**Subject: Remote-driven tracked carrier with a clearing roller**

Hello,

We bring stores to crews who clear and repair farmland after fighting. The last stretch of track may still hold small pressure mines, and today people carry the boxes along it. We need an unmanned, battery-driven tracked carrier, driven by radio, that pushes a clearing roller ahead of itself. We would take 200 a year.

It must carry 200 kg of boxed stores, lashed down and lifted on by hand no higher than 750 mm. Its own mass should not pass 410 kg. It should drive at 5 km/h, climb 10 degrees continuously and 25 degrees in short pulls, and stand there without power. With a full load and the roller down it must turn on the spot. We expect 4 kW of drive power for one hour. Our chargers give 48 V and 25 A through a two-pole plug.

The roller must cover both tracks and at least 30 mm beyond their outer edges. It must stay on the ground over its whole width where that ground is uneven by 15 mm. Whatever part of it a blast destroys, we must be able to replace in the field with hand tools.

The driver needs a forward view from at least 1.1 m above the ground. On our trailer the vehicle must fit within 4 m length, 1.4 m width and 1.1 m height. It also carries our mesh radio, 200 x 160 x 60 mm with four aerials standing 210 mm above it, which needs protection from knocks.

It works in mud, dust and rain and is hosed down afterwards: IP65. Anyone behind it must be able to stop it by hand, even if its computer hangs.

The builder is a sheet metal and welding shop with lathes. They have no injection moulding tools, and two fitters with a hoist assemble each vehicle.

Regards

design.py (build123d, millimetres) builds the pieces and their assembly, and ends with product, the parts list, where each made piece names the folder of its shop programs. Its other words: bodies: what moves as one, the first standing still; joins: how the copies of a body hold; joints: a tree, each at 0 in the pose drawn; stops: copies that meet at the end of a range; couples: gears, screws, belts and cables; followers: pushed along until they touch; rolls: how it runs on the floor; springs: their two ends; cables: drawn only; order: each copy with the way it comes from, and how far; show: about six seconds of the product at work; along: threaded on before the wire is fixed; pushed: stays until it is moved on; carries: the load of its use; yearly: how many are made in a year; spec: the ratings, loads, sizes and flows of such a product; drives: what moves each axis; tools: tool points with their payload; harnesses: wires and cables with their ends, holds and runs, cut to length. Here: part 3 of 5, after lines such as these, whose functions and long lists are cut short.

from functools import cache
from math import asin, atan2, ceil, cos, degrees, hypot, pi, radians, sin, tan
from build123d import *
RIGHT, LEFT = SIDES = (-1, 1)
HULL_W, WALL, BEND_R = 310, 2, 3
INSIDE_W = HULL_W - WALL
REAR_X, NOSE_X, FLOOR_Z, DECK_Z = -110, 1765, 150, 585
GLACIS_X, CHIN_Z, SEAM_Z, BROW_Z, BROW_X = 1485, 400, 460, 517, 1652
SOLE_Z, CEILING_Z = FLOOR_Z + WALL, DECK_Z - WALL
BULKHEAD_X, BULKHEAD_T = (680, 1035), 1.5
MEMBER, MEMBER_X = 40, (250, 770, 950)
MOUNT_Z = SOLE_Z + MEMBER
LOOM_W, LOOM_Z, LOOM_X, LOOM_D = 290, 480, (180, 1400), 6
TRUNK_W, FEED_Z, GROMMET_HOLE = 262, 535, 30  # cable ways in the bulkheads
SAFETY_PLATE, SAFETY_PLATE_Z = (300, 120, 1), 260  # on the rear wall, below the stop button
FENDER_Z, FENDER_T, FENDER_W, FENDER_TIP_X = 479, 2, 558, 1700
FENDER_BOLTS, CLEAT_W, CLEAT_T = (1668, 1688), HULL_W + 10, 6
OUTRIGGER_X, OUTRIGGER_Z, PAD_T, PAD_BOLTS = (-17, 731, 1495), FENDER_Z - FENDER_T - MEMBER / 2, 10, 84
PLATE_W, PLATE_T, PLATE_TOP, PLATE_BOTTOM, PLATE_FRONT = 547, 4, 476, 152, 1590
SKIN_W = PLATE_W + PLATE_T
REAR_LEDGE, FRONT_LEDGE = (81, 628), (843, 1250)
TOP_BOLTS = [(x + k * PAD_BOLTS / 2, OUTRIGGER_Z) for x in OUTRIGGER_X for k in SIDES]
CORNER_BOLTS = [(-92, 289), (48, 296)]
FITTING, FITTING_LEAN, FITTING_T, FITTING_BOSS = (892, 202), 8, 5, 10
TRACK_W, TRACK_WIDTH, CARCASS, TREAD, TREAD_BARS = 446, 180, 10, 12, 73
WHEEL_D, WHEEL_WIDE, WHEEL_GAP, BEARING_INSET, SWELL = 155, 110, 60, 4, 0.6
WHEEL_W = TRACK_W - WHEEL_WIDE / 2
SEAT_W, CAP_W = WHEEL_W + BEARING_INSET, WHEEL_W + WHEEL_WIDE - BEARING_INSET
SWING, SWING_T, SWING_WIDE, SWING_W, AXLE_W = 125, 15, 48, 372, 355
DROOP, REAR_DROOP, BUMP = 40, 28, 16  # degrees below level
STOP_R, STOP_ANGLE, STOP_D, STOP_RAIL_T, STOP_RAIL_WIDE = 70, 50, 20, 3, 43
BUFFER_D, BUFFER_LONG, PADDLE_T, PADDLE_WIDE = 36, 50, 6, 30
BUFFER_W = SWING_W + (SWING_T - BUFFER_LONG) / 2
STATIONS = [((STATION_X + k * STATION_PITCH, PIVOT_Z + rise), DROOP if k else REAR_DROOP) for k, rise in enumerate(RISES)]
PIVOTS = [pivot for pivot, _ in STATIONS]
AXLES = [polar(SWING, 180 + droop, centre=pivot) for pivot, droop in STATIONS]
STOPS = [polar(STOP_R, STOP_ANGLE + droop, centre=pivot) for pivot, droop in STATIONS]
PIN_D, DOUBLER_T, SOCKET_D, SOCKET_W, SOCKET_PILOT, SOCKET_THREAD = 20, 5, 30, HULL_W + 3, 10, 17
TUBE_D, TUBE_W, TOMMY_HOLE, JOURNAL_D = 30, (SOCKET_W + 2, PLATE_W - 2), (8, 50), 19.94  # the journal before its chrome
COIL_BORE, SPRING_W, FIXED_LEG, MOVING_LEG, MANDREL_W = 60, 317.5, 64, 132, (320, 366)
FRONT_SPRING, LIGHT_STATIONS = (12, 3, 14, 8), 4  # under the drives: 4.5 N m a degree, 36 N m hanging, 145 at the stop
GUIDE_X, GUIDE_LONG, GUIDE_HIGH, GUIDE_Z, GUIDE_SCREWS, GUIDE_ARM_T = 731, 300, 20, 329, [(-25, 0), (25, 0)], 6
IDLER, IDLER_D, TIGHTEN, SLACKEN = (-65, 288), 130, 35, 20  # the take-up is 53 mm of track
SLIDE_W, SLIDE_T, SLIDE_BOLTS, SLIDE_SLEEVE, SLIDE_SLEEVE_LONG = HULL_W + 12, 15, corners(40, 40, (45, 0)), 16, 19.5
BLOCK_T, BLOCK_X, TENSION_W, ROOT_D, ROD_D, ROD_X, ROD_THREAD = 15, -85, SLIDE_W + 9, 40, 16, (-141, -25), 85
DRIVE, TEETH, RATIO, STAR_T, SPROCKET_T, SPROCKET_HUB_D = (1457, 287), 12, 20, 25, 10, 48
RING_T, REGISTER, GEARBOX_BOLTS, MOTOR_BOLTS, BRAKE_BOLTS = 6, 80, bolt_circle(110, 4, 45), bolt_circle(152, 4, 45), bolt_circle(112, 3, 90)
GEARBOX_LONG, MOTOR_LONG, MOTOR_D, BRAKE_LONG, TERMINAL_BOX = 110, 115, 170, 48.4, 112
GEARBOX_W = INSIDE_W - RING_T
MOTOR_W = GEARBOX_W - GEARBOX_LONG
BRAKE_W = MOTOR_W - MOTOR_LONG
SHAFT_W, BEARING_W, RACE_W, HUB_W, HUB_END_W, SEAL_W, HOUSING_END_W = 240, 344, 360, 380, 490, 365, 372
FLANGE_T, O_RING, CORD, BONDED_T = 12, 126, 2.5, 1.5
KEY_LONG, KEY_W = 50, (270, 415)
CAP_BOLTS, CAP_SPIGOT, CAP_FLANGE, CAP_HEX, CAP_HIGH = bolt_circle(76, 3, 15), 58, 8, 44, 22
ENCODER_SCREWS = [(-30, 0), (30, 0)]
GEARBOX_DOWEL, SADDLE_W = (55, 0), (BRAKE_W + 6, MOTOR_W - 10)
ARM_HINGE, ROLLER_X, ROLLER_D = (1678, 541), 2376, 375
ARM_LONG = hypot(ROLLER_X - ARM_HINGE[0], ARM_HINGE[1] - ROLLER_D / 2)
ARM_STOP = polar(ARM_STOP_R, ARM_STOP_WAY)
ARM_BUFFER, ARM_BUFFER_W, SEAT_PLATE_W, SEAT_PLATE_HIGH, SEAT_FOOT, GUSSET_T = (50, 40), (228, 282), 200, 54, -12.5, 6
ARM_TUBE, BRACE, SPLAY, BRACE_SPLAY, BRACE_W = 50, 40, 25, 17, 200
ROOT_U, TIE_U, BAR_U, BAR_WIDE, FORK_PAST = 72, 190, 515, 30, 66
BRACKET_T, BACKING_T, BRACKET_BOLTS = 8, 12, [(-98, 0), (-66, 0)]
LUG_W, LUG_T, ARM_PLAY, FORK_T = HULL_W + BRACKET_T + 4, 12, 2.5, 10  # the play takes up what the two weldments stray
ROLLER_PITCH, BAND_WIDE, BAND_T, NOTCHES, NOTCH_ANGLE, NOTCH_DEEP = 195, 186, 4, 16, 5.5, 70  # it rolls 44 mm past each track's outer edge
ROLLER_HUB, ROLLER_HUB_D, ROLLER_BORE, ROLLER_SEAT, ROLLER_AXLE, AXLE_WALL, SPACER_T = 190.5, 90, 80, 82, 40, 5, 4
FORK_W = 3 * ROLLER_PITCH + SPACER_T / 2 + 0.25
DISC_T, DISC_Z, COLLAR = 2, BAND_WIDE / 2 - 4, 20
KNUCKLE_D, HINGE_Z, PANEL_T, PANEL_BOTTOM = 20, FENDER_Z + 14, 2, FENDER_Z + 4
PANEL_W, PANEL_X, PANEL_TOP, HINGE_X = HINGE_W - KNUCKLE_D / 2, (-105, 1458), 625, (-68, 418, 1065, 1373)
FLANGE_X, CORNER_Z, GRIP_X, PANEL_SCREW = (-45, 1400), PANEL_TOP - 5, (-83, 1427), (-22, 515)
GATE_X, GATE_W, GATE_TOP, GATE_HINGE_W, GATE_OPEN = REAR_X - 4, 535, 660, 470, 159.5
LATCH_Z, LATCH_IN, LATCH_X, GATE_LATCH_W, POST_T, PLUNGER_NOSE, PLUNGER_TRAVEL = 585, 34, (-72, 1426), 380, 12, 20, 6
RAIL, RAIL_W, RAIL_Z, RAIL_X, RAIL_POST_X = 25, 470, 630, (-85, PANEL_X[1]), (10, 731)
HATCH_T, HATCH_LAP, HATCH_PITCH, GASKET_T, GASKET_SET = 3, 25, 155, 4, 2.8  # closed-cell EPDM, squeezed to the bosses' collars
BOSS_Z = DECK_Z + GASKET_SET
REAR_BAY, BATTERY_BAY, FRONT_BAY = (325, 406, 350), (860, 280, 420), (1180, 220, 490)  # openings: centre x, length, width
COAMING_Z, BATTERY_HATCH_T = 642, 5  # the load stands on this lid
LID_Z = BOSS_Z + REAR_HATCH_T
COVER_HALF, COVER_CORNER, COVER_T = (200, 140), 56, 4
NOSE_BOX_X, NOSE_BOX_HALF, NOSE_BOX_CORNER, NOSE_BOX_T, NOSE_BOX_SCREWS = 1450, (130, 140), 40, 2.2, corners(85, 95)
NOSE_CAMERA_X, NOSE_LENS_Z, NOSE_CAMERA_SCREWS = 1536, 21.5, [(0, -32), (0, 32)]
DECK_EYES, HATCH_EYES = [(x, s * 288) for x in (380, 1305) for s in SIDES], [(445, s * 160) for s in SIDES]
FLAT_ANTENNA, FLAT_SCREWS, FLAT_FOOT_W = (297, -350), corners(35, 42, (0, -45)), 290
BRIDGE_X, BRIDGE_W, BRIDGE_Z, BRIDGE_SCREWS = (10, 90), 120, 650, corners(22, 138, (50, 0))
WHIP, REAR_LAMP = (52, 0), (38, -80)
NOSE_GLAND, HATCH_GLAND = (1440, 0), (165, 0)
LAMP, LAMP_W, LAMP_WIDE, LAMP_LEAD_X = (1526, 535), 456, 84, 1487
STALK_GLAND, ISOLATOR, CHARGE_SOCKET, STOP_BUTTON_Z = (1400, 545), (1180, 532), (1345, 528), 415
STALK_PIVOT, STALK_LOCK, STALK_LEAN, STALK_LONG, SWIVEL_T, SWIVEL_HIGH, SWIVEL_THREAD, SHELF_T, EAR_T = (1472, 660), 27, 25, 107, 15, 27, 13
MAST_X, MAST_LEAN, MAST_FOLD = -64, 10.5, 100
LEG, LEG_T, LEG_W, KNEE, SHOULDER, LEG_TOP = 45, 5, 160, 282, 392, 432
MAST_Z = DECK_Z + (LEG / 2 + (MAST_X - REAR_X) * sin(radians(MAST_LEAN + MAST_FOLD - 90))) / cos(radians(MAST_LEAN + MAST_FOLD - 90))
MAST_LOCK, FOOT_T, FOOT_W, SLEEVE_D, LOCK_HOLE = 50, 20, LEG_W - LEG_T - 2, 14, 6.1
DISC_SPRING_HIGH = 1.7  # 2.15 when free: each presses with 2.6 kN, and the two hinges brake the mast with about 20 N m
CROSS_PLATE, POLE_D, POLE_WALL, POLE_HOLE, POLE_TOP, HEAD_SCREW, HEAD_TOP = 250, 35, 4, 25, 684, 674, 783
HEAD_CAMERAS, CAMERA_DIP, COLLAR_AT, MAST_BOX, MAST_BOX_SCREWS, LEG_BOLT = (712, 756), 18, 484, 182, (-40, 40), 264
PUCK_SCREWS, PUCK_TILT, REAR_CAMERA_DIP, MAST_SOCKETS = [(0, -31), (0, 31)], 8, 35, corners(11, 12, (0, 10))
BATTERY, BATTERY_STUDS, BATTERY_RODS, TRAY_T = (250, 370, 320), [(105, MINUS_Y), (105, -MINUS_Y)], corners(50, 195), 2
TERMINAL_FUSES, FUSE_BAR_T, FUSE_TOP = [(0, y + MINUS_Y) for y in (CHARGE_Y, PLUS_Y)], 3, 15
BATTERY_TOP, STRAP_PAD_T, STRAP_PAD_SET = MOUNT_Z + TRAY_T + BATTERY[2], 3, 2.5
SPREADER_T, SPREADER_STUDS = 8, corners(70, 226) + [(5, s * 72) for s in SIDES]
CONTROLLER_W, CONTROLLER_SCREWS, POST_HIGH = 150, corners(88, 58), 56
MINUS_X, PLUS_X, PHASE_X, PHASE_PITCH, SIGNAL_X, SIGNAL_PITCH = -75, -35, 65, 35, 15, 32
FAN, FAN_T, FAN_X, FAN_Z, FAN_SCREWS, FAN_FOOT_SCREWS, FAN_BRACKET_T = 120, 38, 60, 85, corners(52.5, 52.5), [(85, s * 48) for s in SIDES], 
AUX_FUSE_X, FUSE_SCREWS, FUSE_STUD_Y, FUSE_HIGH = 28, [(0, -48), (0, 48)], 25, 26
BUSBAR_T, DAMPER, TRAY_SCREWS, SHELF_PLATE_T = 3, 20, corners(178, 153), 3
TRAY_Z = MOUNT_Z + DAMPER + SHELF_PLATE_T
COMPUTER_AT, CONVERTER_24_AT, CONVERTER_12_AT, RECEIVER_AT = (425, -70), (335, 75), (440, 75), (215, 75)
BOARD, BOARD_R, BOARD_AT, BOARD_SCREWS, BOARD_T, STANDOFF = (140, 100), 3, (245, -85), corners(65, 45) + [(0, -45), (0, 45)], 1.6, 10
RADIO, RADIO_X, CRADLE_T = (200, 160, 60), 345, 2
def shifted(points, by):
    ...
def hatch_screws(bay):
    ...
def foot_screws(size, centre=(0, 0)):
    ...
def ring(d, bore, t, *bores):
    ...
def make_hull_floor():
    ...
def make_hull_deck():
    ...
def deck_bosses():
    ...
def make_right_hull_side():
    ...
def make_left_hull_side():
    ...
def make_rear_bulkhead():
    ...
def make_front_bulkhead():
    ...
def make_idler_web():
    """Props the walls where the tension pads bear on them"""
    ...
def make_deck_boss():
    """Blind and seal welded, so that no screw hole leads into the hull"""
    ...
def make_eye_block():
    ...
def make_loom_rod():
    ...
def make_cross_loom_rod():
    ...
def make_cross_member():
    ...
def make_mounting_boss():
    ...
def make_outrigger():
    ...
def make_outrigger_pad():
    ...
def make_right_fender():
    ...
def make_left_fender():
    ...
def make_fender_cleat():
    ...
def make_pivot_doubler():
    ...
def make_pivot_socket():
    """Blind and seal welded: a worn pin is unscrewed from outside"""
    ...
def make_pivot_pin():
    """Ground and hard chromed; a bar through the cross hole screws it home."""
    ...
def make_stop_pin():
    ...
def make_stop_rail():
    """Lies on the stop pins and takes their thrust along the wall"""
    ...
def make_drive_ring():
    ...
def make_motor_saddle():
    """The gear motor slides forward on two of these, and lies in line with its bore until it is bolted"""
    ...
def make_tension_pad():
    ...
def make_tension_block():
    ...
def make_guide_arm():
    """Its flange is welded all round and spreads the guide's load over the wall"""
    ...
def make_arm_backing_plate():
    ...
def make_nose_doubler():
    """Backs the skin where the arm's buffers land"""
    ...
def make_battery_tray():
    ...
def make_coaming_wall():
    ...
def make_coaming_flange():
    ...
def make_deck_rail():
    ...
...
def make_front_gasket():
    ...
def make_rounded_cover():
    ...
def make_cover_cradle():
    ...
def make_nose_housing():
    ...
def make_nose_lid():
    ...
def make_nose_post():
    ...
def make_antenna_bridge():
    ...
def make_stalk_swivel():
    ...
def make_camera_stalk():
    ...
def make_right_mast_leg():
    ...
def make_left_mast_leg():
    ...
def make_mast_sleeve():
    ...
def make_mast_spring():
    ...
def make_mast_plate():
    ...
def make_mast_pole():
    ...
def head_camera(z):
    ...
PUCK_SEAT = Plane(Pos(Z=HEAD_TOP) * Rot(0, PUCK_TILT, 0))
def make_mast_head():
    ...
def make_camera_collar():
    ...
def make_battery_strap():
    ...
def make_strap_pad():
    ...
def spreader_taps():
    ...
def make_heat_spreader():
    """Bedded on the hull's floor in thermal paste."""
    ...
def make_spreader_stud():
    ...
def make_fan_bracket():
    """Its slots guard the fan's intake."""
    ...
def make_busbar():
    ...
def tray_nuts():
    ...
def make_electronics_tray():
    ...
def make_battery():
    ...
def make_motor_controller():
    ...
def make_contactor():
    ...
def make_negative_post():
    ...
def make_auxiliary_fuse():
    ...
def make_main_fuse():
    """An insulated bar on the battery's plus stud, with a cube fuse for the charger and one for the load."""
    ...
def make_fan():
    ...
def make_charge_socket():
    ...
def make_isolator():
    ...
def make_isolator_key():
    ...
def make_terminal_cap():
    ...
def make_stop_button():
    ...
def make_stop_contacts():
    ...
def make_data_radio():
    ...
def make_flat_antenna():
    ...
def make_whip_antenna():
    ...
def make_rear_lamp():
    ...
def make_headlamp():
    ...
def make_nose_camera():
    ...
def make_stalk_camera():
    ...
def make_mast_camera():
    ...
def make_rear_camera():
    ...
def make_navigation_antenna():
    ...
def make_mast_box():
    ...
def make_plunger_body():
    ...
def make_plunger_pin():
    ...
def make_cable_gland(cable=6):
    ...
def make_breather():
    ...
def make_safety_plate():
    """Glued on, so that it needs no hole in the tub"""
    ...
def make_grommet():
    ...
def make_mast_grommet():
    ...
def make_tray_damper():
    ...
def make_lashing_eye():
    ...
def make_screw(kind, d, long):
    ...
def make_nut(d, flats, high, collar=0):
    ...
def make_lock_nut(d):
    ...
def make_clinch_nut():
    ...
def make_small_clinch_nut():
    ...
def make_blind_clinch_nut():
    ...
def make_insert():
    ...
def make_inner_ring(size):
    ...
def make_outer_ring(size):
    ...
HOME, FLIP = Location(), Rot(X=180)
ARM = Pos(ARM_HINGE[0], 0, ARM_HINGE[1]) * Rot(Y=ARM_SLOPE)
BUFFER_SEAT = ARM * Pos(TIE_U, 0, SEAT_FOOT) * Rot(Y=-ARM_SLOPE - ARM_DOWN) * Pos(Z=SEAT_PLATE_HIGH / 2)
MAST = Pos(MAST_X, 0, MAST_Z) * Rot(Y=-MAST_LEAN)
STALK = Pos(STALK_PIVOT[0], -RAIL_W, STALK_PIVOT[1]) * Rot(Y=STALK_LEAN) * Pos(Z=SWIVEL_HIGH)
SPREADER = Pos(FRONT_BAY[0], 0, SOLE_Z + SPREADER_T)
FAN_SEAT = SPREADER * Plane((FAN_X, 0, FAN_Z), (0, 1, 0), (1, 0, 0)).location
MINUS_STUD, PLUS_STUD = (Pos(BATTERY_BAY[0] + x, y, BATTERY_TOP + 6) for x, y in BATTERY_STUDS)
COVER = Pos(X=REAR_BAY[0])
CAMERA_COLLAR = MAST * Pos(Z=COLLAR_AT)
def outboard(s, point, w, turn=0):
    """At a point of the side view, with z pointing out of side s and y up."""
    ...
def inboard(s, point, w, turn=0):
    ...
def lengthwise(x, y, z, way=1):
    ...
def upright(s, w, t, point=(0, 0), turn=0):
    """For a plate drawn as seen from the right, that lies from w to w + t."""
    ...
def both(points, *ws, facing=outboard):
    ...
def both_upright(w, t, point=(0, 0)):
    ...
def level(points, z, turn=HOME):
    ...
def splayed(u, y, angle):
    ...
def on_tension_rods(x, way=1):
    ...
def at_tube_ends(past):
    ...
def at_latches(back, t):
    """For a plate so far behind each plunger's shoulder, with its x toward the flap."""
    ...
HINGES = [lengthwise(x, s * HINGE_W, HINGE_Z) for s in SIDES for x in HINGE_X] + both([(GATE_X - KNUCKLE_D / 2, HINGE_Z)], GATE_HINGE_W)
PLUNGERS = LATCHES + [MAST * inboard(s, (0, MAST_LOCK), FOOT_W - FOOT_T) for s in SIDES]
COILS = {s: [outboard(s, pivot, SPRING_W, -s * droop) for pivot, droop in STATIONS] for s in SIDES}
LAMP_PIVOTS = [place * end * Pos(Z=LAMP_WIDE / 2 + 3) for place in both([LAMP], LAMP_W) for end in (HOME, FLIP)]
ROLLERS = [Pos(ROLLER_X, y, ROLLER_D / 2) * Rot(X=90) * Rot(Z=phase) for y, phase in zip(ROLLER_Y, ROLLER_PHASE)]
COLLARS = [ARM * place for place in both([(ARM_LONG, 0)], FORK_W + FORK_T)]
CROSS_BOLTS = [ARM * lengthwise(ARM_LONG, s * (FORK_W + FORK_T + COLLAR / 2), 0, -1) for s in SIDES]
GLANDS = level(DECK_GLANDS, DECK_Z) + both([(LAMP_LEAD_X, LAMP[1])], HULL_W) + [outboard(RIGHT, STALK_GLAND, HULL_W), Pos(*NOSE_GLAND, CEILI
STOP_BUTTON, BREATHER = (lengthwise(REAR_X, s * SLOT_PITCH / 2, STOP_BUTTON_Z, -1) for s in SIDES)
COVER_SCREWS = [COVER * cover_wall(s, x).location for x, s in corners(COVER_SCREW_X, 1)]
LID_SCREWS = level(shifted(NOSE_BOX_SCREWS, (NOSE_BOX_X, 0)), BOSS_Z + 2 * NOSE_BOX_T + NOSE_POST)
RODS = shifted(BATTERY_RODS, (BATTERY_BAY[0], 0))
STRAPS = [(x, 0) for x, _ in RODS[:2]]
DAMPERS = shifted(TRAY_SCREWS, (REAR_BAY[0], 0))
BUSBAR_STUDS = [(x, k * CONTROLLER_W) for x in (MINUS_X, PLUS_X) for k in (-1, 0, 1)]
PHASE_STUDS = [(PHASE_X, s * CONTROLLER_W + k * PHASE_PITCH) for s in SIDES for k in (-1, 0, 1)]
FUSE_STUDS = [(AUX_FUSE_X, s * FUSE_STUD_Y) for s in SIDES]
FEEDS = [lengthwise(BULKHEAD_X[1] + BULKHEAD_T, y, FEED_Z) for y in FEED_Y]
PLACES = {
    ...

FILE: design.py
    "Cross member": [Pos(x, 0, SOLE_Z + MEMBER / 2) * Rot(Z=90) for x in MEMBER_X] + [Pos(MAST_X + 8, 0, CEILING_Z - MEMBER / 2) * Rot(Z=90)]
                    + [Pos(OUTRIGGER_X[0], 0, OUTRIGGER_Z) * Rot(Z=90)],  # carries the rear outriggers through the tub
    "Idler web": [HOME], "Eye block": level(DECK_EYES, CEILING_Z), "Stop rail": both_upright(HULL_W, STOP_RAIL_WIDE),
    "Mounting boss": level(DAMPERS, SOLE_Z),
    "Outrigger": [Pos(x, s * (HULL_W + PLATE_W - PAD_T) / 2, OUTRIGGER_Z) * Rot(Z=90) for s in SIDES for x in OUTRIGGER_X],
    "Outrigger pad": both([(x, OUTRIGGER_Z) for x in OUTRIGGER_X], PLATE_W - PAD_T),
    "Right fender": [HOME], "Left fender": [HOME], "Fender bolt": level([(x, s * CLEAT_W) for s in SIDES for x in FENDER_BOLTS], FENDER_Z),
    "Fender cleat": [Pos(sum(FENDER_BOLTS) / 2, s * CLEAT_W, FENDER_Z - FENDER_T - CLEAT_T) * Rot(Z=90 - 90 * s) for s in SIDES],
    "Pivot doubler": [upright(s, INSIDE_W - DOUBLER_T, DOUBLER_T, pivot, STOP_ANGLE + droop) for s in SIDES for pivot, droop in STATIONS],
    "Pivot socket": both(PIVOTS, HULL_W), "Pivot pin": both(PIVOTS, SOCKET_W - SOCKET_PILOT), "Stop pin": both(STOPS, INSIDE_W - DOUBLER_T),
    "Drive ring": both([DRIVE], GEARBOX_W), "Gearbox dowel": [face * Pos(*GEARBOX_DOWEL) for face in both([DRIVE], INSIDE_W - 10)],
    "Motor saddle": [place for w in SADDLE_W for place in both_upright(w, WALL, DRIVE)],
    "Tension pad": both_upright(HULL_W, SLIDE_W - HULL_W, IDLER), "Tension block": on_tension_rods(BLOCK_X, -1),
    "Guide arm": [Pos(GUIDE_X, s * TRACK_W, GUIDE_Z - GUIDE_HIGH - GUIDE_ARM_T) * Rot(Z=90 - 90 * s) for s in SIDES],
    "Arm backing plate": both_upright(INSIDE_W - BACKING_T, BACKING_T, ARM_HINGE),
    "Nose doubler": [lengthwise(NOSE_X - WALL, s * (INSIDE_W + SEAT_PLATE_W) / 2, SEAM_Z - SEAT_PLATE_HIGH / 2 - 1, -1) for s in SIDES],
    "Battery tray": [Pos(BATTERY_BAY[0], 0, MOUNT_Z)],
    "Coaming wall": [Pos(BATTERY_BAY[0], 0, DECK_Z) * Rot(Z=turn) for turn in (0, 180)], "Coaming flange": [Pos(Z=COAMING_Z - WALL)],
    "Deck rail": [Pos(sum(RAIL_X) / 2, s * RAIL_W, RAIL_Z - RAIL / 2) for s in SIDES],
    "Rail post": [Pos(x, s * RAIL_W, (FENDER_Z + RAIL_Z - RAIL) / 2) * Rot(Y=90) for s in SIDES for x in RAIL_POST_X],
    "Front panel": [lengthwise(RAIL_X[1], s * (GATE_W + HULL_W) / 2, (RAIL_Z + FENDER_Z) / 2) for s in SIDES],
    "Latch post": at_latches(0, POST_T), "Hinge fork": HINGES,
    "Mast foot": both_upright(FOOT_W - FOOT_T, FOOT_T, (MAST_X, MAST_Z)),
    "Lamp bracket": both([LAMP], LAMP_W - LAMP_WIDE / 2 - 3, LAMP_W + LAMP_WIDE / 2), "Antenna bracket": [HOME],
    "Stalk shelf": [Pos(STALK_PIVOT[0] + 3, -RAIL_W, RAIL_Z)], "Stalk ear": [upright(RIGHT, RAIL_W + SWIVEL_T / 2, EAR_T, STALK_PIVOT)],
    "Stalk post": [Pos(STALK_PIVOT[0] + 34, -RAIL_W, RAIL_Z + SHELF_T)],
    "Deck boss": level(deck_bosses(), DECK_Z) + level(hatch_screws(BATTERY_BAY), COAMING_Z),
    "Battery tray nut": level(RODS, MOUNT_Z, FLIP), "Antenna bracket nut": level(shifted(FLAT_SCREWS, FLAT_ANTENNA), RAIL_Z, FLIP),

    "Side plate": both_upright(PLATE_W, PLATE_T), "Corner plate": both_upright(SKIN_W, PLATE_T),
    "Corner strap": both_upright(PLATE_W - PAD_T, PAD_T), "Cap ring": both_upright(PLATE_W - PAD_T, PAD_T, DRIVE),
    "Rear ledge": [Pos(sum(REAR_LEDGE) / 2, s * PLATE_W) * Rot(Z=90 + 90 * s) for s in SIDES],
    "Front ledge": [Pos(sum(FRONT_LEDGE) / 2, s * PLATE_W) * Rot(Z=90 + 90 * s) for s in SIDES],
    "Side hook": [outboard(s, FITTING, SKIN_W, s * FITTING_LEAN) for s in SIDES], "Side hook boss": both([FITTING], SKIN_W + FITTING_T),
    "Side hook bolt": both([FITTING], SKIN_W + FITTING_T + FITTING_BOSS), "Side hook nut": both([FITTING], PLATE_W, facing=inboard),
    "Side plate bolt, thread lock": both(TOP_BOLTS[2:] + PIVOTS + CORNER_BOLTS[1:], SKIN_W) + both(TOP_BOLTS[:2] + CORNER_BOLTS[:1], SKIN_W + PLATE_T),

    "Swing arm": [upright(s, SWING_W, SWING_T, *station) for s in SIDES for station in STATIONS[1:]],
    "Rear swing arm": [upright(s, SWING_W, SWING_T, *STATIONS[0]) for s in SIDES],
    "Stop paddle": [upright(s, BUFFER_W, BUFFER_LONG, pivot, STOP_ANGLE + 2 * droop - BUMP) * Pos(STOP_R, (BUFFER_D + PADDLE_T) / 2) for s in SIDES for pivot, droop in STATIONS],
    "Pivot tube": both(PIVOTS, TUBE_W[0]), "Pivot bush": at_tube_ends(0), "Pivot seal": at_tube_ends(2), "Spring mandrel": both(PIVOTS, MANDREL_W[0]),
    "Wheel axle": both(AXLES, AXLE_W), "Road wheel": both(AXLES, WHEEL_W), "Wheel spacer": both(AXLES, SEAT_W + 15),
    "Wheel bearing inner": both(AXLES, SEAT_W, CAP_W - 15), "Wheel bearing outer": both(AXLES, SEAT_W, CAP_W - 15),
    "Wheel cap": both(AXLES, CAP_W), "Wheel bolt, thread lock": both(AXLES, CAP_W + 6),
    "Right rear spring": COILS[RIGHT][:1], "Right torsion spring": COILS[RIGHT][1:LIGHT_STATIONS], "Right front spring": COILS[RIGHT][LIGHT_STATIONS:],
    "Left rear spring": COILS[LEFT][:1], "Left torsion spring": COILS[LEFT][1:LIGHT_STATIONS], "Left front spring": COILS[LEFT][LIGHT_STATIONS:],
    "Stop buffer": both(STOPS, BUFFER_W),
    "Tension slide": both_upright(SLIDE_W, SLIDE_T, IDLER), "Idler axle": both([IDLER], SLIDE_W), "Idler wheel": both([IDLER], WHEEL_W),
    "Idler spacer": both([IDLER], SEAT_W + 15), "Idler bearing inner": both([IDLER], SEAT_W, CAP_W - 15), "Idler bearing outer": both([IDLER], SEAT_W, CAP_W - 15),
    "Idler cap": both([IDLER], CAP_W), "Idler bolt, thread lock": both([IDLER], CAP_W + 6),
    "Slide sleeve": both(shifted(SLIDE_BOLTS, IDLER), SLIDE_W), "Slide bolt, thread lock": both(shifted(SLIDE_BOLTS, IDLER), SLIDE_W + SLIDE_SLEEVE_LONG),
    "Tension rod": on_tension_rods(ROD_X[0]), "Tension nut": on_tension_rods(BLOCK_X - BLOCK_T, -1),
    "Track guide": [Pos(GUIDE_X, s * TRACK_W, GUIDE_Z) for s in SIDES],
    "Guide screw": level([p for s in SIDES for p in shifted(GUIDE_SCREWS, (GUIDE_X, s * TRACK_W))], GUIDE_Z - 1),
    "Track": both_upright(TRACK_W, 0),

    "Sprocket hub": both([DRIVE], HUB_W), "Sprocket disc": both([DRIVE], TRACK_W - WHEEL_GAP / 2 - SPROCKET_T, TRACK_W + WHEEL_GAP / 2),
    "Sprocket star": both([DRIVE], TRACK_W - STAR_T / 2),
    "Drive shaft": both([DRIVE], SHAFT_W), "Drive key": both([DRIVE], *KEY_W), "Bearing housing": both([DRIVE], HULL_W),
    "Drive bearing inner": both([DRIVE], BEARING_W), "Drive bearing outer": both([DRIVE], BEARING_W),
    "Housing circlip": both([DRIVE], RACE_W), "Seal race": both([DRIVE], RACE_W), "Shaft seal": both([DRIVE], SEAL_W), "Shaft circlip": both([DRIVE], HUB_END_W),
    "Housing O-ring": both([DRIVE], HULL_W + 0.4 * CORD), "Housing bolt": both(shifted(GEARBOX_BOLTS, DRIVE), HULL_W + FLANGE_T + BONDED_T),
    "Bonded seal": both(shifted(GEARBOX_BOLTS, DRIVE), HULL_W + FLANGE_T) + level(HATCH_EYES, LID_Z),
    "Hub cap": [outboard(s, DRIVE, SKIN_W, 150 * (s == LEFT)) for s in SIDES], "Hub cap bolt, thread lock": both(shifted(CAP_BOLTS, DRIVE), SKIN_W + CAP_FLANGE),
    "Cap bearing inner": both([DRIVE], SKIN_W - 12), "Cap bearing outer": both([DRIVE], SKIN_W - 12),
    "Gearbox case": both([DRIVE], GEARBOX_W), "Gearbox output": both([DRIVE], GEARBOX_W), "Gearbox input": both([DRIVE], GEARBOX_W),
    "Motor stator": both([DRIVE], MOTOR_W), "Motor rotor": both([DRIVE], MOTOR_W), "Motor screw": both(shifted(MOTOR_BOLTS, DRIVE), MOTOR_W + 10),
    "Brake body": both([DRIVE], BRAKE_W), "Brake disc": both([DRIVE], BRAKE_W), "Brake screw": both(shifted(BRAKE_BOLTS, DRIVE), BRAKE_W - BRAKE_LONG, facing=inboard),
    "Motor encoder": both([DRIVE], BRAKE_W - BRAKE_LONG), "Encoder screw": both(shifted(ENCODER_SCREWS, DRIVE), BRAKE_W - BRAKE_LONG - 3, facing=inboard),

    "Arm bracket": both_upright(HULL_W, BRACKET_T, ARM_HINGE), "Arm stop pin": both(shifted([ARM_STOP], ARM_HINGE), HULL_W),
    "Arm bracket bolt, thread lock": both(shifted(BRACKET_BOLTS, ARM_HINGE), HULL_W + BRACKET_T),
    "Arm pin": both([ARM_HINGE], HULL_W), "Arm pin bolt, thread lock": both([ARM_HINGE], LUG_W + LUG_T + ARM_PLAY + 5), "Arm bush": both([ARM_HINGE], LUG_W),
    "Arm lug": [ARM * place for place in both_upright(LUG_W, LUG_T)],
    "Arm side member": [splayed((ROOT_U + BAR_U) / 2, s * (arm_inner_w((ROOT_U + BAR_U) / 2) + ARM_TUBE / 2 / cos(radians(SPLAY))), s * SPLAY) for s in SIDES],
    "Arm end cap": [ARM * lengthwise(ROOT_U, s * (arm_inner_w(ROOT_U) + ARM_TUBE / 2 / cos(radians(SPLAY))), 0, -1) for s in SIDES],
    "Arm tie": [ARM * Pos(X=TIE_U + ARM_TUBE / 2) * Rot(Z=-90)],
    "Buffer seat": [BUFFER_SEAT * lengthwise(-PAD_T * (s == LEFT), s * SEAT_PLATE_W, 0, s) for s in SIDES],
    "Buffer gusset": [ARM * place for place in both_upright(SEAT_PLATE_W + 4, GUSSET_T, (TIE_U, SEAT_FOOT))],
    "Arm buffer": [BUFFER_SEAT * lengthwise(-PAD_T, s * w, 0, -1) for s in SIDES for w in ARM_BUFFER_W],
    "Arm brace": [splayed((TIE_U + ARM_TUBE + BAR_U) / 2, s * BRACE_W, -s * BRACE_SPLAY) for s in SIDES],
    "Arm cross bar": [ARM * Pos(X=BAR_U + BAR_WIDE / 2) * Rot(Z=90)],
    "Arm lifting eye": [ARM * lengthwise(BAR_U + (BAR_WIDE - BRACKET_T) / 2, 0, ARM_TUBE / 2)],
    "Roller fork": [ARM * place for place in both_upright(FORK_W, FORK_T, (ARM_LONG, 0))],
    "Roller axle": [ARM * Pos(X=ARM_LONG) * Rot(X=90)], "Axle collar": COLLARS,
    "Collar bolt": [place * Pos(Z=27.5) for place in CROSS_BOLTS], "Collar nut": [place * FLIP * Pos(Z=27.5) for place in CROSS_BOLTS],
    "Roller band": ROLLERS, "Roller hub": ROLLERS, "Roller disc": [wheel * end * Pos(Z=DISC_Z) for wheel in ROLLERS for end in (HOME, FLIP)],
    "Roller bush": [wheel * end * Pos(Z=ROLLER_HUB / 2) for wheel in ROLLERS[::5] for end in (HOME, FLIP)],
    "Roller spacer": [outboard(LEFT, (ROLLER_X, ROLLER_D / 2), k * ROLLER_PITCH - SPACER_T / 2) for k in (-1, 0, 1)],

    "Right drop side": [HOME], "Left drop side": [HOME], "Tailgate": [HOME], "Hinge knuckle": HINGES,
    "Drop side grip": both([(x, CORNER_Z) for x in GRIP_X], PANEL_W), "Tailgate edge": both_upright(GATE_W - PANEL_T, PANEL_T, (GATE_X, HINGE_Z)),
    "Drop side screw": both([PANEL_SCREW], PANEL_W), "Drop side nut": both([PANEL_SCREW], PANEL_W - PANEL_T, facing=inboard),
    "Hinge bolt": [hinge * Pos(Z=24) for hinge in HINGES], "Hinge nut": [hinge * FLIP * Pos(Z=24) for hinge in HINGES],
    "Latch tab": at_latches(PLUNGER_NOSE + 1.5, 3), "Plunger body": PLUNGERS, "Plunger pin": PLUNGERS,
    "Rear hatch": [Pos(Z=DECK_Z + GASKET_SET)], "Battery hatch": [Pos(Z=COAMING_Z + GASKET_SET)], "Front hatch": [Pos(Z=DECK_Z + GASKET_SET)],
    "Rear gasket": [Pos(Z=DECK_Z)], "Battery gasket": [Pos(Z=COAMING_Z)], "Front gasket": [Pos(Z=DECK_Z)],
    "Hatch bolt": level(hatch_screws(REAR_BAY), LID_Z) + level(hatch_screws(FRONT_BAY), BOSS_Z + HATCH_T),
    "Battery hatch bolt": level(hatch_screws(BATTERY_BAY), COAMING_Z + GASKET_SET + BATTERY_HATCH_T),
    "Rounded cover": [COVER], "Cover cradle": [COVER], "Cover washer": COVER_SCREWS, "Cover screw": [place * Pos(Z=1.6) for place in COVER_SCREWS],
    "Cradle nut": [place * FLIP * Pos(Z=COVER_T + CRADLE_T + 0.02) for place in COVER_SCREWS],
    "Data radio": [Pos(RADIO_X, 0, LID_Z + CRADLE_T)], "Radio screw": level(foot_screws(RADIO, (RADIO_X, 0)), LID_Z + CRADLE_T + 4),
    "Hatch nut": level(foot_screws(RADIO, (RADIO_X, 0)), BOSS_Z, FLIP),
    "Nose housing": [Pos(NOSE_BOX_X, 0, BOSS_Z)], "Nose lid": [Pos(NOSE_BOX_X, 0, BOSS_Z)],
    "Nose post": level(shifted(NOSE_BOX_SCREWS, (NOSE_BOX_X, 0)), BOSS_Z + NOSE_BOX_T),
    "Nose lid washer": LID_SCREWS, "Nose lid screw": [place * Pos(Z=2) for place in LID_SCREWS],
    "Nose camera": [Pos(NOSE_CAMERA_X, 0, BOSS_Z)],
    "Nose screw": level(shifted(NOSE_CAMERA_SCREWS, (NOSE_CAMERA_X, 0)), BOSS_Z + 6),
    "Flat antenna": [Pos(*FLAT_ANTENNA, RAIL_Z + 3)], "Flat antenna screw": level(shifted(FLAT_SCREWS, FLAT_ANTENNA), RAIL_Z + 9),
    "Antenna bridge": [HOME], "Bridge bolt": level(BRIDGE_SCREWS, BOSS_Z + 2),
    "Whip antenna": [Pos(*WHIP, BRIDGE_Z)], "Rear lamp": [Pos(*REAR_LAMP, BRIDGE_Z)], "Bridge nut": level([WHIP, REAR_LAMP], BRIDGE_Z - 2, FLIP),
    "Lashing eye": level(DECK_EYES, DECK_Z) + level(HATCH_EYES, LID_Z + BONDED_T), "Eye nut": level(HATCH_EYES, BOSS_Z, FLIP),
    "Headlamp": both_upright(LAMP_W, 0, LAMP),
    "Lamp washer": LAMP_PIVOTS, "Headlamp bolt": [place * Pos(Z=1.5) for place in LAMP_PIVOTS],
    "Stalk swivel": [upright(RIGHT, RAIL_W, 0, STALK_PIVOT)], "Camera stalk": [STALK], "Stalk nut": [STALK * Pos(Z=STALK_LONG - 5)], "Stalk camera": [STALK * Pos(Z=STALK_LONG)],
    "Swivel bolt": [outboard(RIGHT, (STALK_PIVOT[0] - back, STALK_PIVOT[1]), RAIL_W + SWIVEL_T / 2 + EAR_T) for back in (0, STALK_LOCK)],
    "Cable gland": GLANDS + [Pos(*HATCH_GLAND, LID_Z)], "Breather": [BREATHER],
    "Gland nut": [place * FLIP * Pos(Z=WALL) for place in GLANDS + [BREATHER]] + level([HATCH_GLAND], BOSS_Z, FLIP),
    "Stop button": [STOP_BUTTON], "Stop contacts": [STOP_BUTTON], "Stop button nut": [STOP_BUTTON * FLIP * Pos(Z=WALL)],
    "Safety plate": [lengthwise(REAR_X, 0, SAFETY_PLATE_Z, -1)],
    "Isolator": [outboard(LEFT, ISOLATOR, HULL_W)], "Isolator key": [outboard(LEFT, ISOLATOR, HULL_W)], "Isolator nut": [outboard(LEFT, ISOLATOR, HULL_W)],
    "Charge socket": [outboard(LEFT, CHARGE_SOCKET, HULL_W)], "Charge socket nut": [inboard(LEFT, CHARGE_SOCKET, INSIDE_W)],

    "Right mast leg": [MAST], "Left mast leg": [MAST], "Mast plate": [MAST * Pos(Z=CROSS_PLATE - LEG_T)], "Mast pole": [MAST], "Mast head": [MAST],
    "Mast grommet": [MAST * Pos(Z=CROSS_PLATE - LEG_T)],
    "Mast leg bolt": [MAST * inboard(LEFT, (0, LEG_BOLT), LEG_W - LEG_T)], "Mast leg nut": [MAST * outboard(LEFT, (0, LEG_BOLT), LEG_W)],
    "Mast spring": both([(MAST_X, MAST_Z)], LEG_W), "Mast bolt": both([(MAST_X, MAST_Z)], LEG_W + DISC_SPRING_HIGH),
    "Mast sleeve": both([(MAST_X, MAST_Z)], FOOT_W), "Mast nut": both([(MAST_X, MAST_Z)], FOOT_W - FOOT_T, facing=inboard),
    "Head screw": [MAST * place for place in both([(0, HEAD_SCREW)], 23)], "Mast camera": [MAST * head_camera(z).location for z in HEAD_CAMERAS],
    "Navigation antenna": [MAST * PUCK_SEAT.location], "Antenna screw": [MAST * PUCK_SEAT.location * place for place in level(PUCK_SCREWS, -5, FLIP)],
    "Camera collar": [CAMERA_COLLAR], "Clamp screw": [CAMERA_COLLAR * outboard(RIGHT, (30, 0), 9)], "Clamp nut": [CAMERA_COLLAR * outboard(LEFT, (30, 0), 9)],
    "Collar insert": [CAMERA_COLLAR * outboard(RIGHT, (0, 0), 32)], "Rear camera": [CAMERA_COLLAR * outboard(RIGHT, (0, 0), 32, REAR_CAMERA_DIP)],
    "Rear camera screw": [CAMERA_COLLAR * outboard(RIGHT, (0, 0), 37)],
    "Mast box": [MAST * Pos(0, LEG_W - LEG_T, MAST_BOX)], "Mast box screw": [MAST * outboard(LEFT, (0, MAST_BOX + z), LEG_W) for z in MAST_BOX_SCREWS],

    "Battery": [Pos(BATTERY_BAY[0], 0, MOUNT_Z + TRAY_T)], "Strap pad": level(STRAPS, BATTERY_TOP - STRAP_PAD_T + STRAP_PAD_SET),

    "Battery strap": level(STRAPS, BATTERY_TOP + STRAP_PAD_SET), "Battery rod": level(RODS, MOUNT_Z + 343), "Strap nut": level(RODS, BATTERY_TOP + STRAP_PAD_SET + 5),
    "Grommet": [lengthwise(x, s * TRUNK_W, LOOM_Z) for x in BULKHEAD_X for s in SIDES],
    "Feed gland": FEEDS[::2], "Charge gland": [FEEDS[1]], "Feed gland nut": [place * FLIP * Pos(Z=BULKHEAD_T) for place in FEEDS],
    "Heat spreader": [SPREADER * Pos(Z=-SPREADER_T)],
    "Spreader stud": [SPREADER * place for place in level(SPREADER_STUDS, -SPREADER_T)], "Spreader nut": [SPREADER * place for place in level(SPREADER_STUDS, 0)],
    "Fan bracket": [SPREADER], "Fan bracket screw": [SPREADER * place for place in level(FAN_FOOT_SCREWS, FAN_BRACKET_T)], "Fan": [FAN_SEAT],
    "Fan screw": [FAN_SEAT * place for place in level(FAN_SCREWS, FAN_T)], "Fan nut": [FAN_SEAT * place for place in level(FAN_SCREWS, -FAN_BRACKET_T, FLIP)],
    "Motor controller": [SPREADER * Pos(Y=s * CONTROLLER_W) for s in SIDES], "Contactor": [SPREADER], "Negative post": [SPREADER * Pos(X=MINUS_X)],
    "Main fuse": [PLUS_STUD], "Auxiliary fuse": [SPREADER * Pos(X=AUX_FUSE_X)],
    "Switchgear screw": [SPREADER * place for place in level(spreader_taps(), 4)],
    "Busbar": [SPREADER * Pos(x, 0, POST_HIGH) for x in (MINUS_X, PLUS_X)],
    "Terminal nut": [SPREADER * place for place in level(BUSBAR_STUDS, POST_HIGH + BUSBAR_T) + level(PHASE_STUDS + [(0, 0)], POST_HIGH) + level(FUSE_STUDS, FUSE_HIGH)],
    "Isolator terminal nut": [inboard(LEFT, (ISOLATOR[0] + s * 18, ISOLATOR[1]), HULL_W - 36) for s in SIDES],
    "Battery terminal nut": [MINUS_STUD, PLUS_STUD * Pos(Z=FUSE_BAR_T)] + [PLUS_STUD * place for place in level(TERMINAL_FUSES, FUSE_TOP)],
    "Tray damper": level(DAMPERS, MOUNT_Z), "Electronics tray": [Pos(Z=MOUNT_Z + DAMPER)], "Tray screw": level(DAMPERS, TRAY_Z),
    "Computer": [Pos(*COMPUTER_AT, TRAY_Z)], "Converter 24 V": [Pos(*CONVERTER_24_AT, TRAY_Z)], "Converter 12 V": [Pos(*CONVERTER_12_AT, TRAY_Z)],
    "Control receiver": [Pos(*RECEIVER_AT, TRAY_Z)], "Unit screw": level(tray_nuts(), TRAY_Z + 4), "Unit nut": level(tray_nuts(), MOUNT_Z + DAMPER, FLIP),
    "Control board": [Pos(*BOARD_AT, MOUNT_Z + DAMPER + STANDOFF)], "Board standoff": level(shifted(BOARD_SCREWS, BOARD_AT), MOUNT_Z + DAMPER),
    "Board screw": level(shifted(BOARD_SCREWS, BOARD_AT), MOUNT_Z + DAMPER + STANDOFF + BOARD_T),
}
TERMINAL_NUTS = "Terminal nut; Battery terminal nut; Isolator terminal nut"
PLACES["Terminal cap"] = [place for name in TERMINAL_NUTS.split("; ") for place in PLACES[name]]


def copies(name, piece):
    return [place * piece for place in PLACES[name]]


if __name__ == "__main__":
    assembly = Compound(children=[
        *copies("Hull floor", make_hull_floor()),  # Hull floor
        *copies("Hull deck", make_hull_deck()),  # Hull deck
        *copies("Right hull side", make_right_hull_side()),  # Right hull side
        *copies("Left hull side", make_left_hull_side()),  # Left hull side
        *copies("Rear bulkhead", make_rear_bulkhead()),  # Rear bulkhead
        *copies("Front bulkhead", make_front_bulkhead()),  # Front bulkhead
        *copies("Loom rod", make_loom_rod()),  # Loom rod
        *copies("Cross loom rod", make_cross_loom_rod()),  # Cross loom rod
        *copies("Cross member", make_cross_member()),  # Cross member
        *copies("Mounting boss", make_mounting_boss()),  # Mounting boss
        *copies("Outrigger", make_outrigger()),  # Outrigger
        *copies("Outrigger pad", make_outrigger_pad()),  # Outrigger pad
        *copies("Right fender", make_right_fender()),  # Right fender
        *copies("Left fender", make_left_fender()),  # Left fender
        *copies("Fender cleat", make_fender_cleat()),  # Fender cleat
        *copies("Fender bolt", make_screw("DIN6921", 6, 12)),  # Fender bolt
        *copies("Pivot doubler", make_pivot_doubler()),  # Pivot doubler
        *copies("Pivot socket", make_pivot_socket()),  # Pivot socket
        *copies("Pivot pin", make_pivot_pin()),  # Pivot pin
        *copies("Stop pin", make_stop_pin()),  # Stop pin
        *copies("Drive ring", make_drive_ring()),  # Drive ring
        *copies("Gearbox dowel", ring(6, 0, 10)),  # Gearbox dowel
        *copies("Motor saddle", make_motor_saddle()),  # Motor saddle
        *copies("Tension pad", make_tension_pad()),  # Tension pad
        *copies("Tension block", make_tension_block()),  # Tension block
        *copies("Guide arm", make_guide_arm()),  # Guide arm
        *copies("Arm backing plate", make_arm_backing_plate()),  # Arm backing plate
        *copies("Nose doubler", make_nose_doubler()),  # Nose doubler
        *copies("Battery tray", make_battery_tray()),  # Battery tray
        *copies("Coaming wall", make_coaming_wall()),  # Coaming wall
        *copies("Coaming flange", make_coaming_flange()),  # Coaming flange
        *copies("Deck rail", make_deck_rail()),  # Deck rail
        *copies("Rail post", make_rail_post()),  # Rail post
        *copies("Front panel", make_front_panel()),  # Front panel
        *copies("Latch post", make_latch_post()),  # Latch post
        *copies("Hinge fork", make_hinge_fork()),  # Hinge fork
        *copies("Mast foot", make_mast_foot()),  # Mast foot
        *copies("Lamp bracket", make_lamp_bracket()),  # Lamp bracket
        *copies("Antenna bracket", make_antenna_bracket()),  # Antenna bracket
        *copies("Stalk shelf", make_stalk_shelf()),  # Stalk shelf
        *copies("Stalk ear", make_stalk_ear()),  # Stalk ear
        *copies("Stalk post", make_stalk_post()),  # Stalk post
        *copies("Idler web", make_idler_web()),  # Idler web
        *copies("Stop rail", make_stop_rail()),  # Stop rail
        *copies("Eye block", make_eye_block()),  # Eye block
        *copies("Deck boss", make_deck_boss()),  # Deck boss
        *copies("Battery tray nut", make_clinch_nut()),  # Battery tray nut
        *copies("Antenna bracket nut", make_clinch_nut()),  # Antenna bracket nut
        *copies("Side plate", make_side_plate()),  # Side plate
        *copies("Corner plate", make_corner_plate()),  # Corner plate
        *copies("Corner strap", make_corner_strap()),  # Corner strap
        *copies("Cap ring", make_cap_ring()),  # Cap ring
        *copies("Rear ledge", make_rear_ledge()),  # Rear ledge
        *copies("Front ledge", make_front_ledge()),  # Front ledge
        *copies("Side hook", make_side_hook()),  # Side hook
        *copies("Side hook boss", make_side_hook_boss()),  # Side hook boss
        *copies("Side hook bolt", make_screw("DIN6921", 10, 35)),  # Side hook bolt
        *copies("Side hook nut", make_lock_nut(10)),  # Side hook nut
        *copies("Side plate bolt, thread lock", make_screw("DIN6921", 10, 20)),  # Side plate bolt, thread lock
        *copies("Swing arm", make_swing_arm()),  # Swing arm
        *copies("Rear swing arm", make_rear_swing_arm()),  # Rear swing arm
        *copies("Stop paddle", make_stop_paddle()),  # Stop paddle
        *copies("Pivot tube", make_pivot_tube()),  # Pivot tube
        *copies("Pivot bush", make_pivot_bush()),  # Pivot bush
        *copies("Pivot seal", make_pivot_seal()),  # Pivot seal
        *copies("Spring mandrel", make_spring_mandrel()),  # Spring mandrel
        *copies("Wheel axle", make_wheel_axle()),  # Wheel axle
        *copies("Road wheel", make_road_wheel()),  # Road wheel
        *copies("Wheel spacer", make_wheel_spacer()),  # Wheel spacer
        *copies("Wheel bearing inner", make_inner_ring("6205")),  # Wheel bearing inner
        *copies("Wheel bearing outer", make_outer_ring("6205")),  # Wheel bearing outer
        *copies("Wheel cap", make_wheel_cap()),  # Wheel cap
        *copies("Wheel bolt, thread lock", make_screw("DIN6921", 10, 20)),  # Wheel bolt, thread lock
        *copies("Right rear spring", make_right_rear_spring()),  # Right rear spring
        *copies("Left rear spring", make_left_rear_spring()),  # Left rear spring
        *copies("Right torsion spring", make_right_torsion_spring()),  # Right torsion spring
        *copies("Left torsion spring", make_left_torsion_spring()),  # Left torsion spring
        *copies("Right front spring", make_right_front_spring()),  # Right front spring
        *copies("Left front spring", make_left_front_spring()),  # Left front spring
        *copies("Stop buffer", make_stop_buffer()),  # Stop buffer
        *copies("Tension slide", make_tension_slide()),  # Tension slide
        *copies("Idler axle", make_idler_axle()),  # Idler axle
        *copies("Idler wheel", make_idler_wheel()),  # Idler wheel
        *copies("Idler spacer", make_wheel_spacer()),  # Idler spacer
        *copies("Idler bearing inner", make_inner_ring("6205")),  # Idler bearing inner
        *copies("Idler bearing outer", make_outer_ring("6205")),  # Idler bearing outer
        *copies("Idler cap", make_wheel_cap()),  # Idler cap
        *copies("Idler bolt, thread lock", make_screw("DIN6921", 10, 20)),  # Idler bolt, thread lock
        *copies("Slide bolt, thread lock", make_screw("DIN6921", 10, 30)),  # Slide bolt, thread lock
        *copies("Slide sleeve", make_slide_sleeve()),  # Slide sleeve
        *copies("Tension rod", make_tension_rod()),  # Tension rod
        *copies("Tension nut", make_lock_nut(16)),  # Tension nut
        *copies("Track guide", make_track_guide()),  # Track guide
        *copies("Guide screw", make_screw("ISO10642", 6, 25)),  # Guide screw
        *copies("Track", make_track()),  # Track
        *copies("Sprocket hub", make_sprocket_hub()),  # Sprocket hub
        *copies("Sprocket disc", make_sprocket_disc()),  # Sprocket disc
        *copies("Sprocket star", make_sprocket_star()),  # Sprocket star
        *copies("Drive shaft", make_drive_shaft()),  # Drive shaft
        *copies("Drive key", make_drive_key()),  # Drive key
        *copies("Bearing housing", make_bearing_housing()),  # Bearing housing
        *copies("Drive bearing inner", make_inner_ring("6206")),  # Drive bearing inner
        *copies("Drive bearing outer", make_outer_ring("6206")),  # Drive bearing outer
        *copies("Housing circlip", make_housing_circlip()),  # Housing circlip
        *copies("Shaft seal", make_shaft_seal()),  # Shaft seal
        *copies("Seal race", make_seal_race()),  # Seal race
        *copies("Housing O-ring", make_housing_o_ring()),  # Housing O-ring
        *copies("Bonded seal", make_bonded_seal()),  # Bonded seal
        *copies("Shaft circlip", make_shaft_circlip()),  # Shaft circlip
        *copies("Housing bolt", make_screw("DIN6921", 10, 40)),  # Housing bolt
        *copies("Hub cap", make_hub_cap()),  # Hub cap
        *copies("Hub cap bolt, thread lock", make_screw("DIN6921", 8, 25)),  # Hub cap bolt, thread lock
        *copies("Cap bearing inner", make_inner_ring("6005")),  # Cap bearing inner
        *copies("Cap bearing outer", make_outer_ring("6005")),  # Cap bearing outer
        *copies("Gearbox case", make_gearbox_case()),  # Gearbox case
        *copies("Gearbox output", make_gearbox_output()),  # Gearbox output
        *copies("Gearbox input", make_gearbox_input()),  # Gearbox input
        *copies("Motor stator", make_motor_stator()),  # Motor stator
        *copies("Motor rotor", make_motor_rotor()),  # Motor rotor
        *copies("Motor screw", make_screw("ISO4762", 8, 25)),  # Motor screw
        *copies("Brake body", make_brake_body()),  # Brake body
        *copies("Brake disc", make_brake_disc()),  # Brake disc
        *copies("Brake screw", make_screw("ISO4762", 6, 60)),  # Brake screw
        *copies("Motor encoder", make_motor_encoder()),  # Motor encoder
        *copies("Encoder screw", make_screw("ISO4762", 4, 10)),  # Encoder screw
        *copies("Arm bracket", make_arm_bracket()),  # Arm bracket
        *copies("Arm stop pin", make_arm_stop_pin()),  # Arm stop pin
        *copies("Arm bracket bolt, thread lock", make_screw("ISO4017", 12, 25)),  # Arm bracket bolt, thread lock
        *copies("Arm pin", make_arm_pin()),  # Arm pin
        *copies("Arm pin bolt, thread lock", make_screw("ISO4017", 12, 45)),  # Arm pin bolt, thread lock
        *copies("Arm bush", make_arm_bush()),  # Arm bush
        *copies("Arm lug", make_arm_lug()),  # Arm lug
        *copies("Arm side member", make_arm_side_member()),  # Arm side member
        *copies("Arm end cap", make_arm_end_cap()),  # Arm end cap
        *copies("Arm tie", make_arm_tie()),  # Arm tie
        *copies("Buffer seat", make_buffer_seat()),  # Buffer seat
        *copies("Buffer gusset", make_buffer_gusset()),  # Buffer gusset
        *copies("Arm buffer", make_arm_buffer()),  # Arm buffer
        *copies("Arm brace", make_arm_brace()),  # Arm brace
        *copies("Arm cross bar", make_arm_cross_bar()),  # Arm cross bar
        *copies("Arm lifting eye", make_arm_lifting_eye()),  # Arm lifting eye
        *copies("Roller fork", make_roller_fork()),  # Roller fork
        *copies("Roller axle", make_roller_axle()),  # Roller axle
        *copies("Axle collar", make_axle_collar()),  # Axle collar
        *copies("Collar bolt", make_screw("ISO4017", 8, 70)),  # Collar bolt
        *copies("Collar nut", make_lock_nut(8)),  # Collar nut
        *copies("Roller band", make_roller_band()),  # Roller band
        *copies("Roller hub", make_roller_hub()),  # Roller hub
        *copies("Roller disc", make_roller_disc()),  # Roller disc
        *copies("Roller bush", make_roller_bush()),  # Roller bush
        *copies("Roller spacer", make_roller_spacer()),  # Roller spacer
        *copies("Right drop side", make_right_drop_side()),  # Right drop side
        *copies("Left drop side", make_left_drop_side()),  # Left drop side
        *copies("Tailgate", make_tailgate()),  # Tailgate
        *copies("Tailgate edge", make_tailgate_edge()),  # Tailgate edge
        *copies("Drop side grip", make_drop_side_grip()),  # Drop side grip
        *copies("Drop side screw", make_screw("ISO7380", 6, 12)),  # Drop side screw
        *copies("Drop side nut", make_lock_nut(6)),  # Drop side nut
        *copies("Hinge knuckle", make_hinge_knuckle()),  # Hinge knuckle
        *copies("Hinge bolt", make_screw("ISO4017", 6, 60)),  # Hinge bolt
        *copies("Hinge nut", make_lock_nut(6)),  # Hinge nut
        *copies("Latch tab", make_latch_tab()),  # Latch tab
        *copies("Plunger body", make_plunger_body()),  # Plunger body
        *copies("Plunger pin", make_plunger_pin()),  # Plunger pin
        *copies("Rear hatch", make_rear_hatch()),  # Rear hatch
        *copies("Battery hatch", make_battery_hatch()),  # Battery hatch
        *copies("Front hatch", make_front_hatch()),  # Front hatch
        *copies("Rear gasket", make_rear_gasket()),  # Rear gasket
        *copies("Battery gasket", make_battery_gasket()),  # Battery gasket
        *copies("Front gasket", make_front_gasket()),  # Front gasket
        *copies("Hatch bolt", make_screw("DIN6921", 6, 12)),  # Hatch bolt
        *copies("Battery hatch bolt", make_screw("DIN6921", 6, 16)),  # Battery hatch bolt
        *copies("Rounded cover", make_rounded_cover()),  # Rounded cover
        *copies("Cover cradle", make_cover_cradle()),  # Cover cradle
        *copies("Cover washer", ring(12, 6.4, 1.6)),  # Cover washer
        *copies("Cover screw", make_screw("ISO7380", 6, 12)),  # Cover screw
        *copies("Cradle nut", make_clinch_nut()),  # Cradle nut
        *copies("Data radio", make_data_radio()),  # Data radio
        *copies("Radio screw", make_screw("ISO4762", 6, 16)),  # Radio screw
        *copies("Hatch nut", make_blind_clinch_nut()),  # Hatch nut
        *copies("Nose housing", make_nose_housing()),  # Nose housing
        *copies("Nose lid", make_nose_lid()),  # Nose lid
        *copies("Nose post", make_nose_post()),  # Nose post
        *copies("Nose lid screw", make_screw("ISO7380", 6, 12)),  # Nose lid screw
        *copies("Nose lid washer", ring(14, 6.2, 2)),  # Nose lid washer
        *copies("Nose camera", make_nose_camera()),  # Nose camera
        *copies("Nose screw", make_screw("ISO4762", 6, 16)),  # Nose screw
        *copies("Flat antenna", make_flat_antenna()),  # Flat antenna
        *copies("Flat antenna screw", make_screw("ISO4762", 6, 16)),  # Flat antenna screw
        *copies("Antenna bridge", make_antenna_bridge()),  # Antenna bridge
        *copies("Bridge bolt", make_screw("DIN6921", 6, 12)),  # Bridge bolt
        *copies("Whip antenna", make_whip_antenna()),  # Whip antenna
        *copies("Rear lamp", make_rear_lamp()),  # Rear lamp
        *copies("Bridge nut", make_nut(16, 22, 5)),  # Bridge nut
        *copies("Lashing eye", make_lashing_eye()),  # Lashing eye
        *copies("Eye nut", make_lock_nut(10)),  # Eye nut
        *copies("Headlamp", make_headlamp()),  # Headlamp
        *copies("Lamp washer", ring(30, 8.4, 1.5)),  # Lamp washer
        *copies("Headlamp bolt", make_screw("DIN6921", 8, 16)),  # Headlamp bolt
        *copies("Stalk swivel", make_stalk_swivel()),  # Stalk swivel
        *copies("Camera stalk", make_camera_stalk()),  # Camera stalk
        *copies("Stalk nut", make_nut(10, 16, 5)),  # Stalk nut
        *copies("Stalk camera", make_stalk_camera()),  # Stalk camera
        *copies("Swivel bolt", make_screw("DIN6921", 6, 16)),  # Swivel bolt
        *copies("Cable gland", make_cable_gland()),  # Cable gland
        *copies("Breather", make_breather()),  # Breather
        *copies("Safety plate", make_safety_plate()),  # Safety plate
        *copies("Gland nut", make_nut(16, 22, 5)),  # Gland nut
        *copies("Stop button", make_stop_button()),  # Stop button
        *copies("Stop contacts", make_stop_contacts()),  # Stop contacts
        *copies("Stop button nut", make_nut(22, 27, 6)),  # Stop button nut
        *copies("Isolator", make_isolator()),  # Isolator
        *copies("Isolator key", make_isolator_key()),  # Isolator key
        *copies("Isolator nut", make_nut(22, 27, 6)),  # Isolator nut
        *copies("Charge socket", make_charge_socket()),  # Charge socket
        *copies("Charge socket nut", make_nut(22, 27, 6)),  # Charge socket nut
        *copies("Right mast leg", make_right_mast_leg()),  # Right mast leg
        *copies("Left mast leg", make_left_mast_leg()),  # Left mast leg
        *copies("Mast plate", make_mast_plate()),  # Mast plate
        *copies("Mast pole", make_mast_pole()),  # Mast pole
        *copies("Mast grommet", make_mast_grommet()),  # Mast grommet
        *copies("Mast head", make_mast_head()),  # Mast head
        *copies("Mast bolt", make_screw("DIN6921", 10, 45)),  # Mast bolt
        *copies("Mast sleeve", make_mast_sleeve()),  # Mast sleeve
        *copies("Mast spring", make_mast_spring()),  # Mast spring
        *copies("Mast leg bolt", make_screw("DIN6921", 6, 16)),  # Mast leg bolt
        *copies("Mast leg nut", make_lock_nut(6)),  # Mast leg nut
        *copies("Mast nut", make_lock_nut(10)),  # Mast nut
        *copies("Head screw", make_screw("ISO7380", 4, 10)),  # Head screw
        *copies("Mast camera", make_mast_camera()),  # Mast camera
        *copies("Navigation antenna", make_navigation_antenna()),  # Navigation antenna
        *copies("Antenna screw", make_screw("ISO4762", 4, 10)),  # Antenna screw
        *copies("Camera collar", make_camera_collar()),  # Camera collar
        *copies("Clamp screw", make_screw("ISO4762", 5, 25)),  # Clamp screw
        *copies("Clamp nut", make_lock_nut(5)),  # Clamp nut
        *copies("Collar insert", make_insert()),  # Collar insert
        *copies("Rear camera", make_rear_camera()),  # Rear camera
        *copies("Rear camera screw", make_screw("ISO4762", 5, 12)),  # Rear camera screw
        *copies("Mast box", make_mast_box()),  # Mast box
        *copies("Mast box screw", make_screw("ISO7380", 6, 12)),  # Mast box screw
        *copies("Battery", make_battery()),  # Battery
        *copies("Strap pad", make_strap_pad()),  # Strap pad
        *copies("Battery strap", make_battery_strap()),  # Battery strap
        *copies("Battery rod", make_screw("ROD", 6, 350)),  # Battery rod
        *copies("Strap nut", make_lock_nut(6)),  # Strap nut
        *copies("Grommet", make_grommet()),  # Grommet
        *copies("Feed gland", make_cable_gland(8.9)),  # Feed gland
        *copies("Charge gland", make_cable_gland(4.8)),  # Charge gland
        *copies("Feed gland nut", make_nut(16, 22, 5)),  # Feed gland nut
        *copies("Heat spreader", make_heat_spreader()),  # Heat spreader
        *copies("Spreader stud", make_spreader_stud()),  # Spreader stud
        *copies("Spreader nut", make_lock_nut(6)),  # Spreader nut
        *copies("Fan bracket", make_fan_bracket()),  # Fan bracket
        *copies("Fan bracket screw", make_screw("ISO4762", 5, 10)),  # Fan bracket screw
        *copies("Fan", make_fan()),  # Fan
        *copies("Fan screw", make_screw("ISO4762", 4, 45)),  # Fan screw
        *copies("Fan nut", make_small_clinch_nut()),  # Fan nut
        *copies("Motor controller", make_motor_controller()),  # Motor controller
        *copies("Contactor", make_contactor()),  # Contactor
        *copies("Negative post", make_negative_post()),  # Negative post
        *copies("Main fuse", make_main_fuse()),  # Main fuse
        *copies("Auxiliary fuse", make_auxiliary_fuse()),  # Auxiliary fuse
        *copies("Switchgear screw", make_screw("ISO4762", 5, 10)),  # Switchgear screw
        *copies("Busbar", make_busbar()),  # Busbar
        *copies("Terminal nut", make_lock_nut(8)),  # Terminal nut
        *copies("Isolator terminal nut", make_lock_nut(8)),  # Isolator terminal nut
        *copies("Battery terminal nut", make_lock_nut(8)),  # Battery terminal nut
        *copies("Terminal cap", make_terminal_cap()),  # Terminal cap
        *copies("Tray damper", make_tray_damper()),  # Tray damper
        *copies("Electronics tray", make_electronics_tray()),  # Electronics tray
        *copies("Tray screw", make_screw("ISO7380", 6, 12)),  # Tray screw
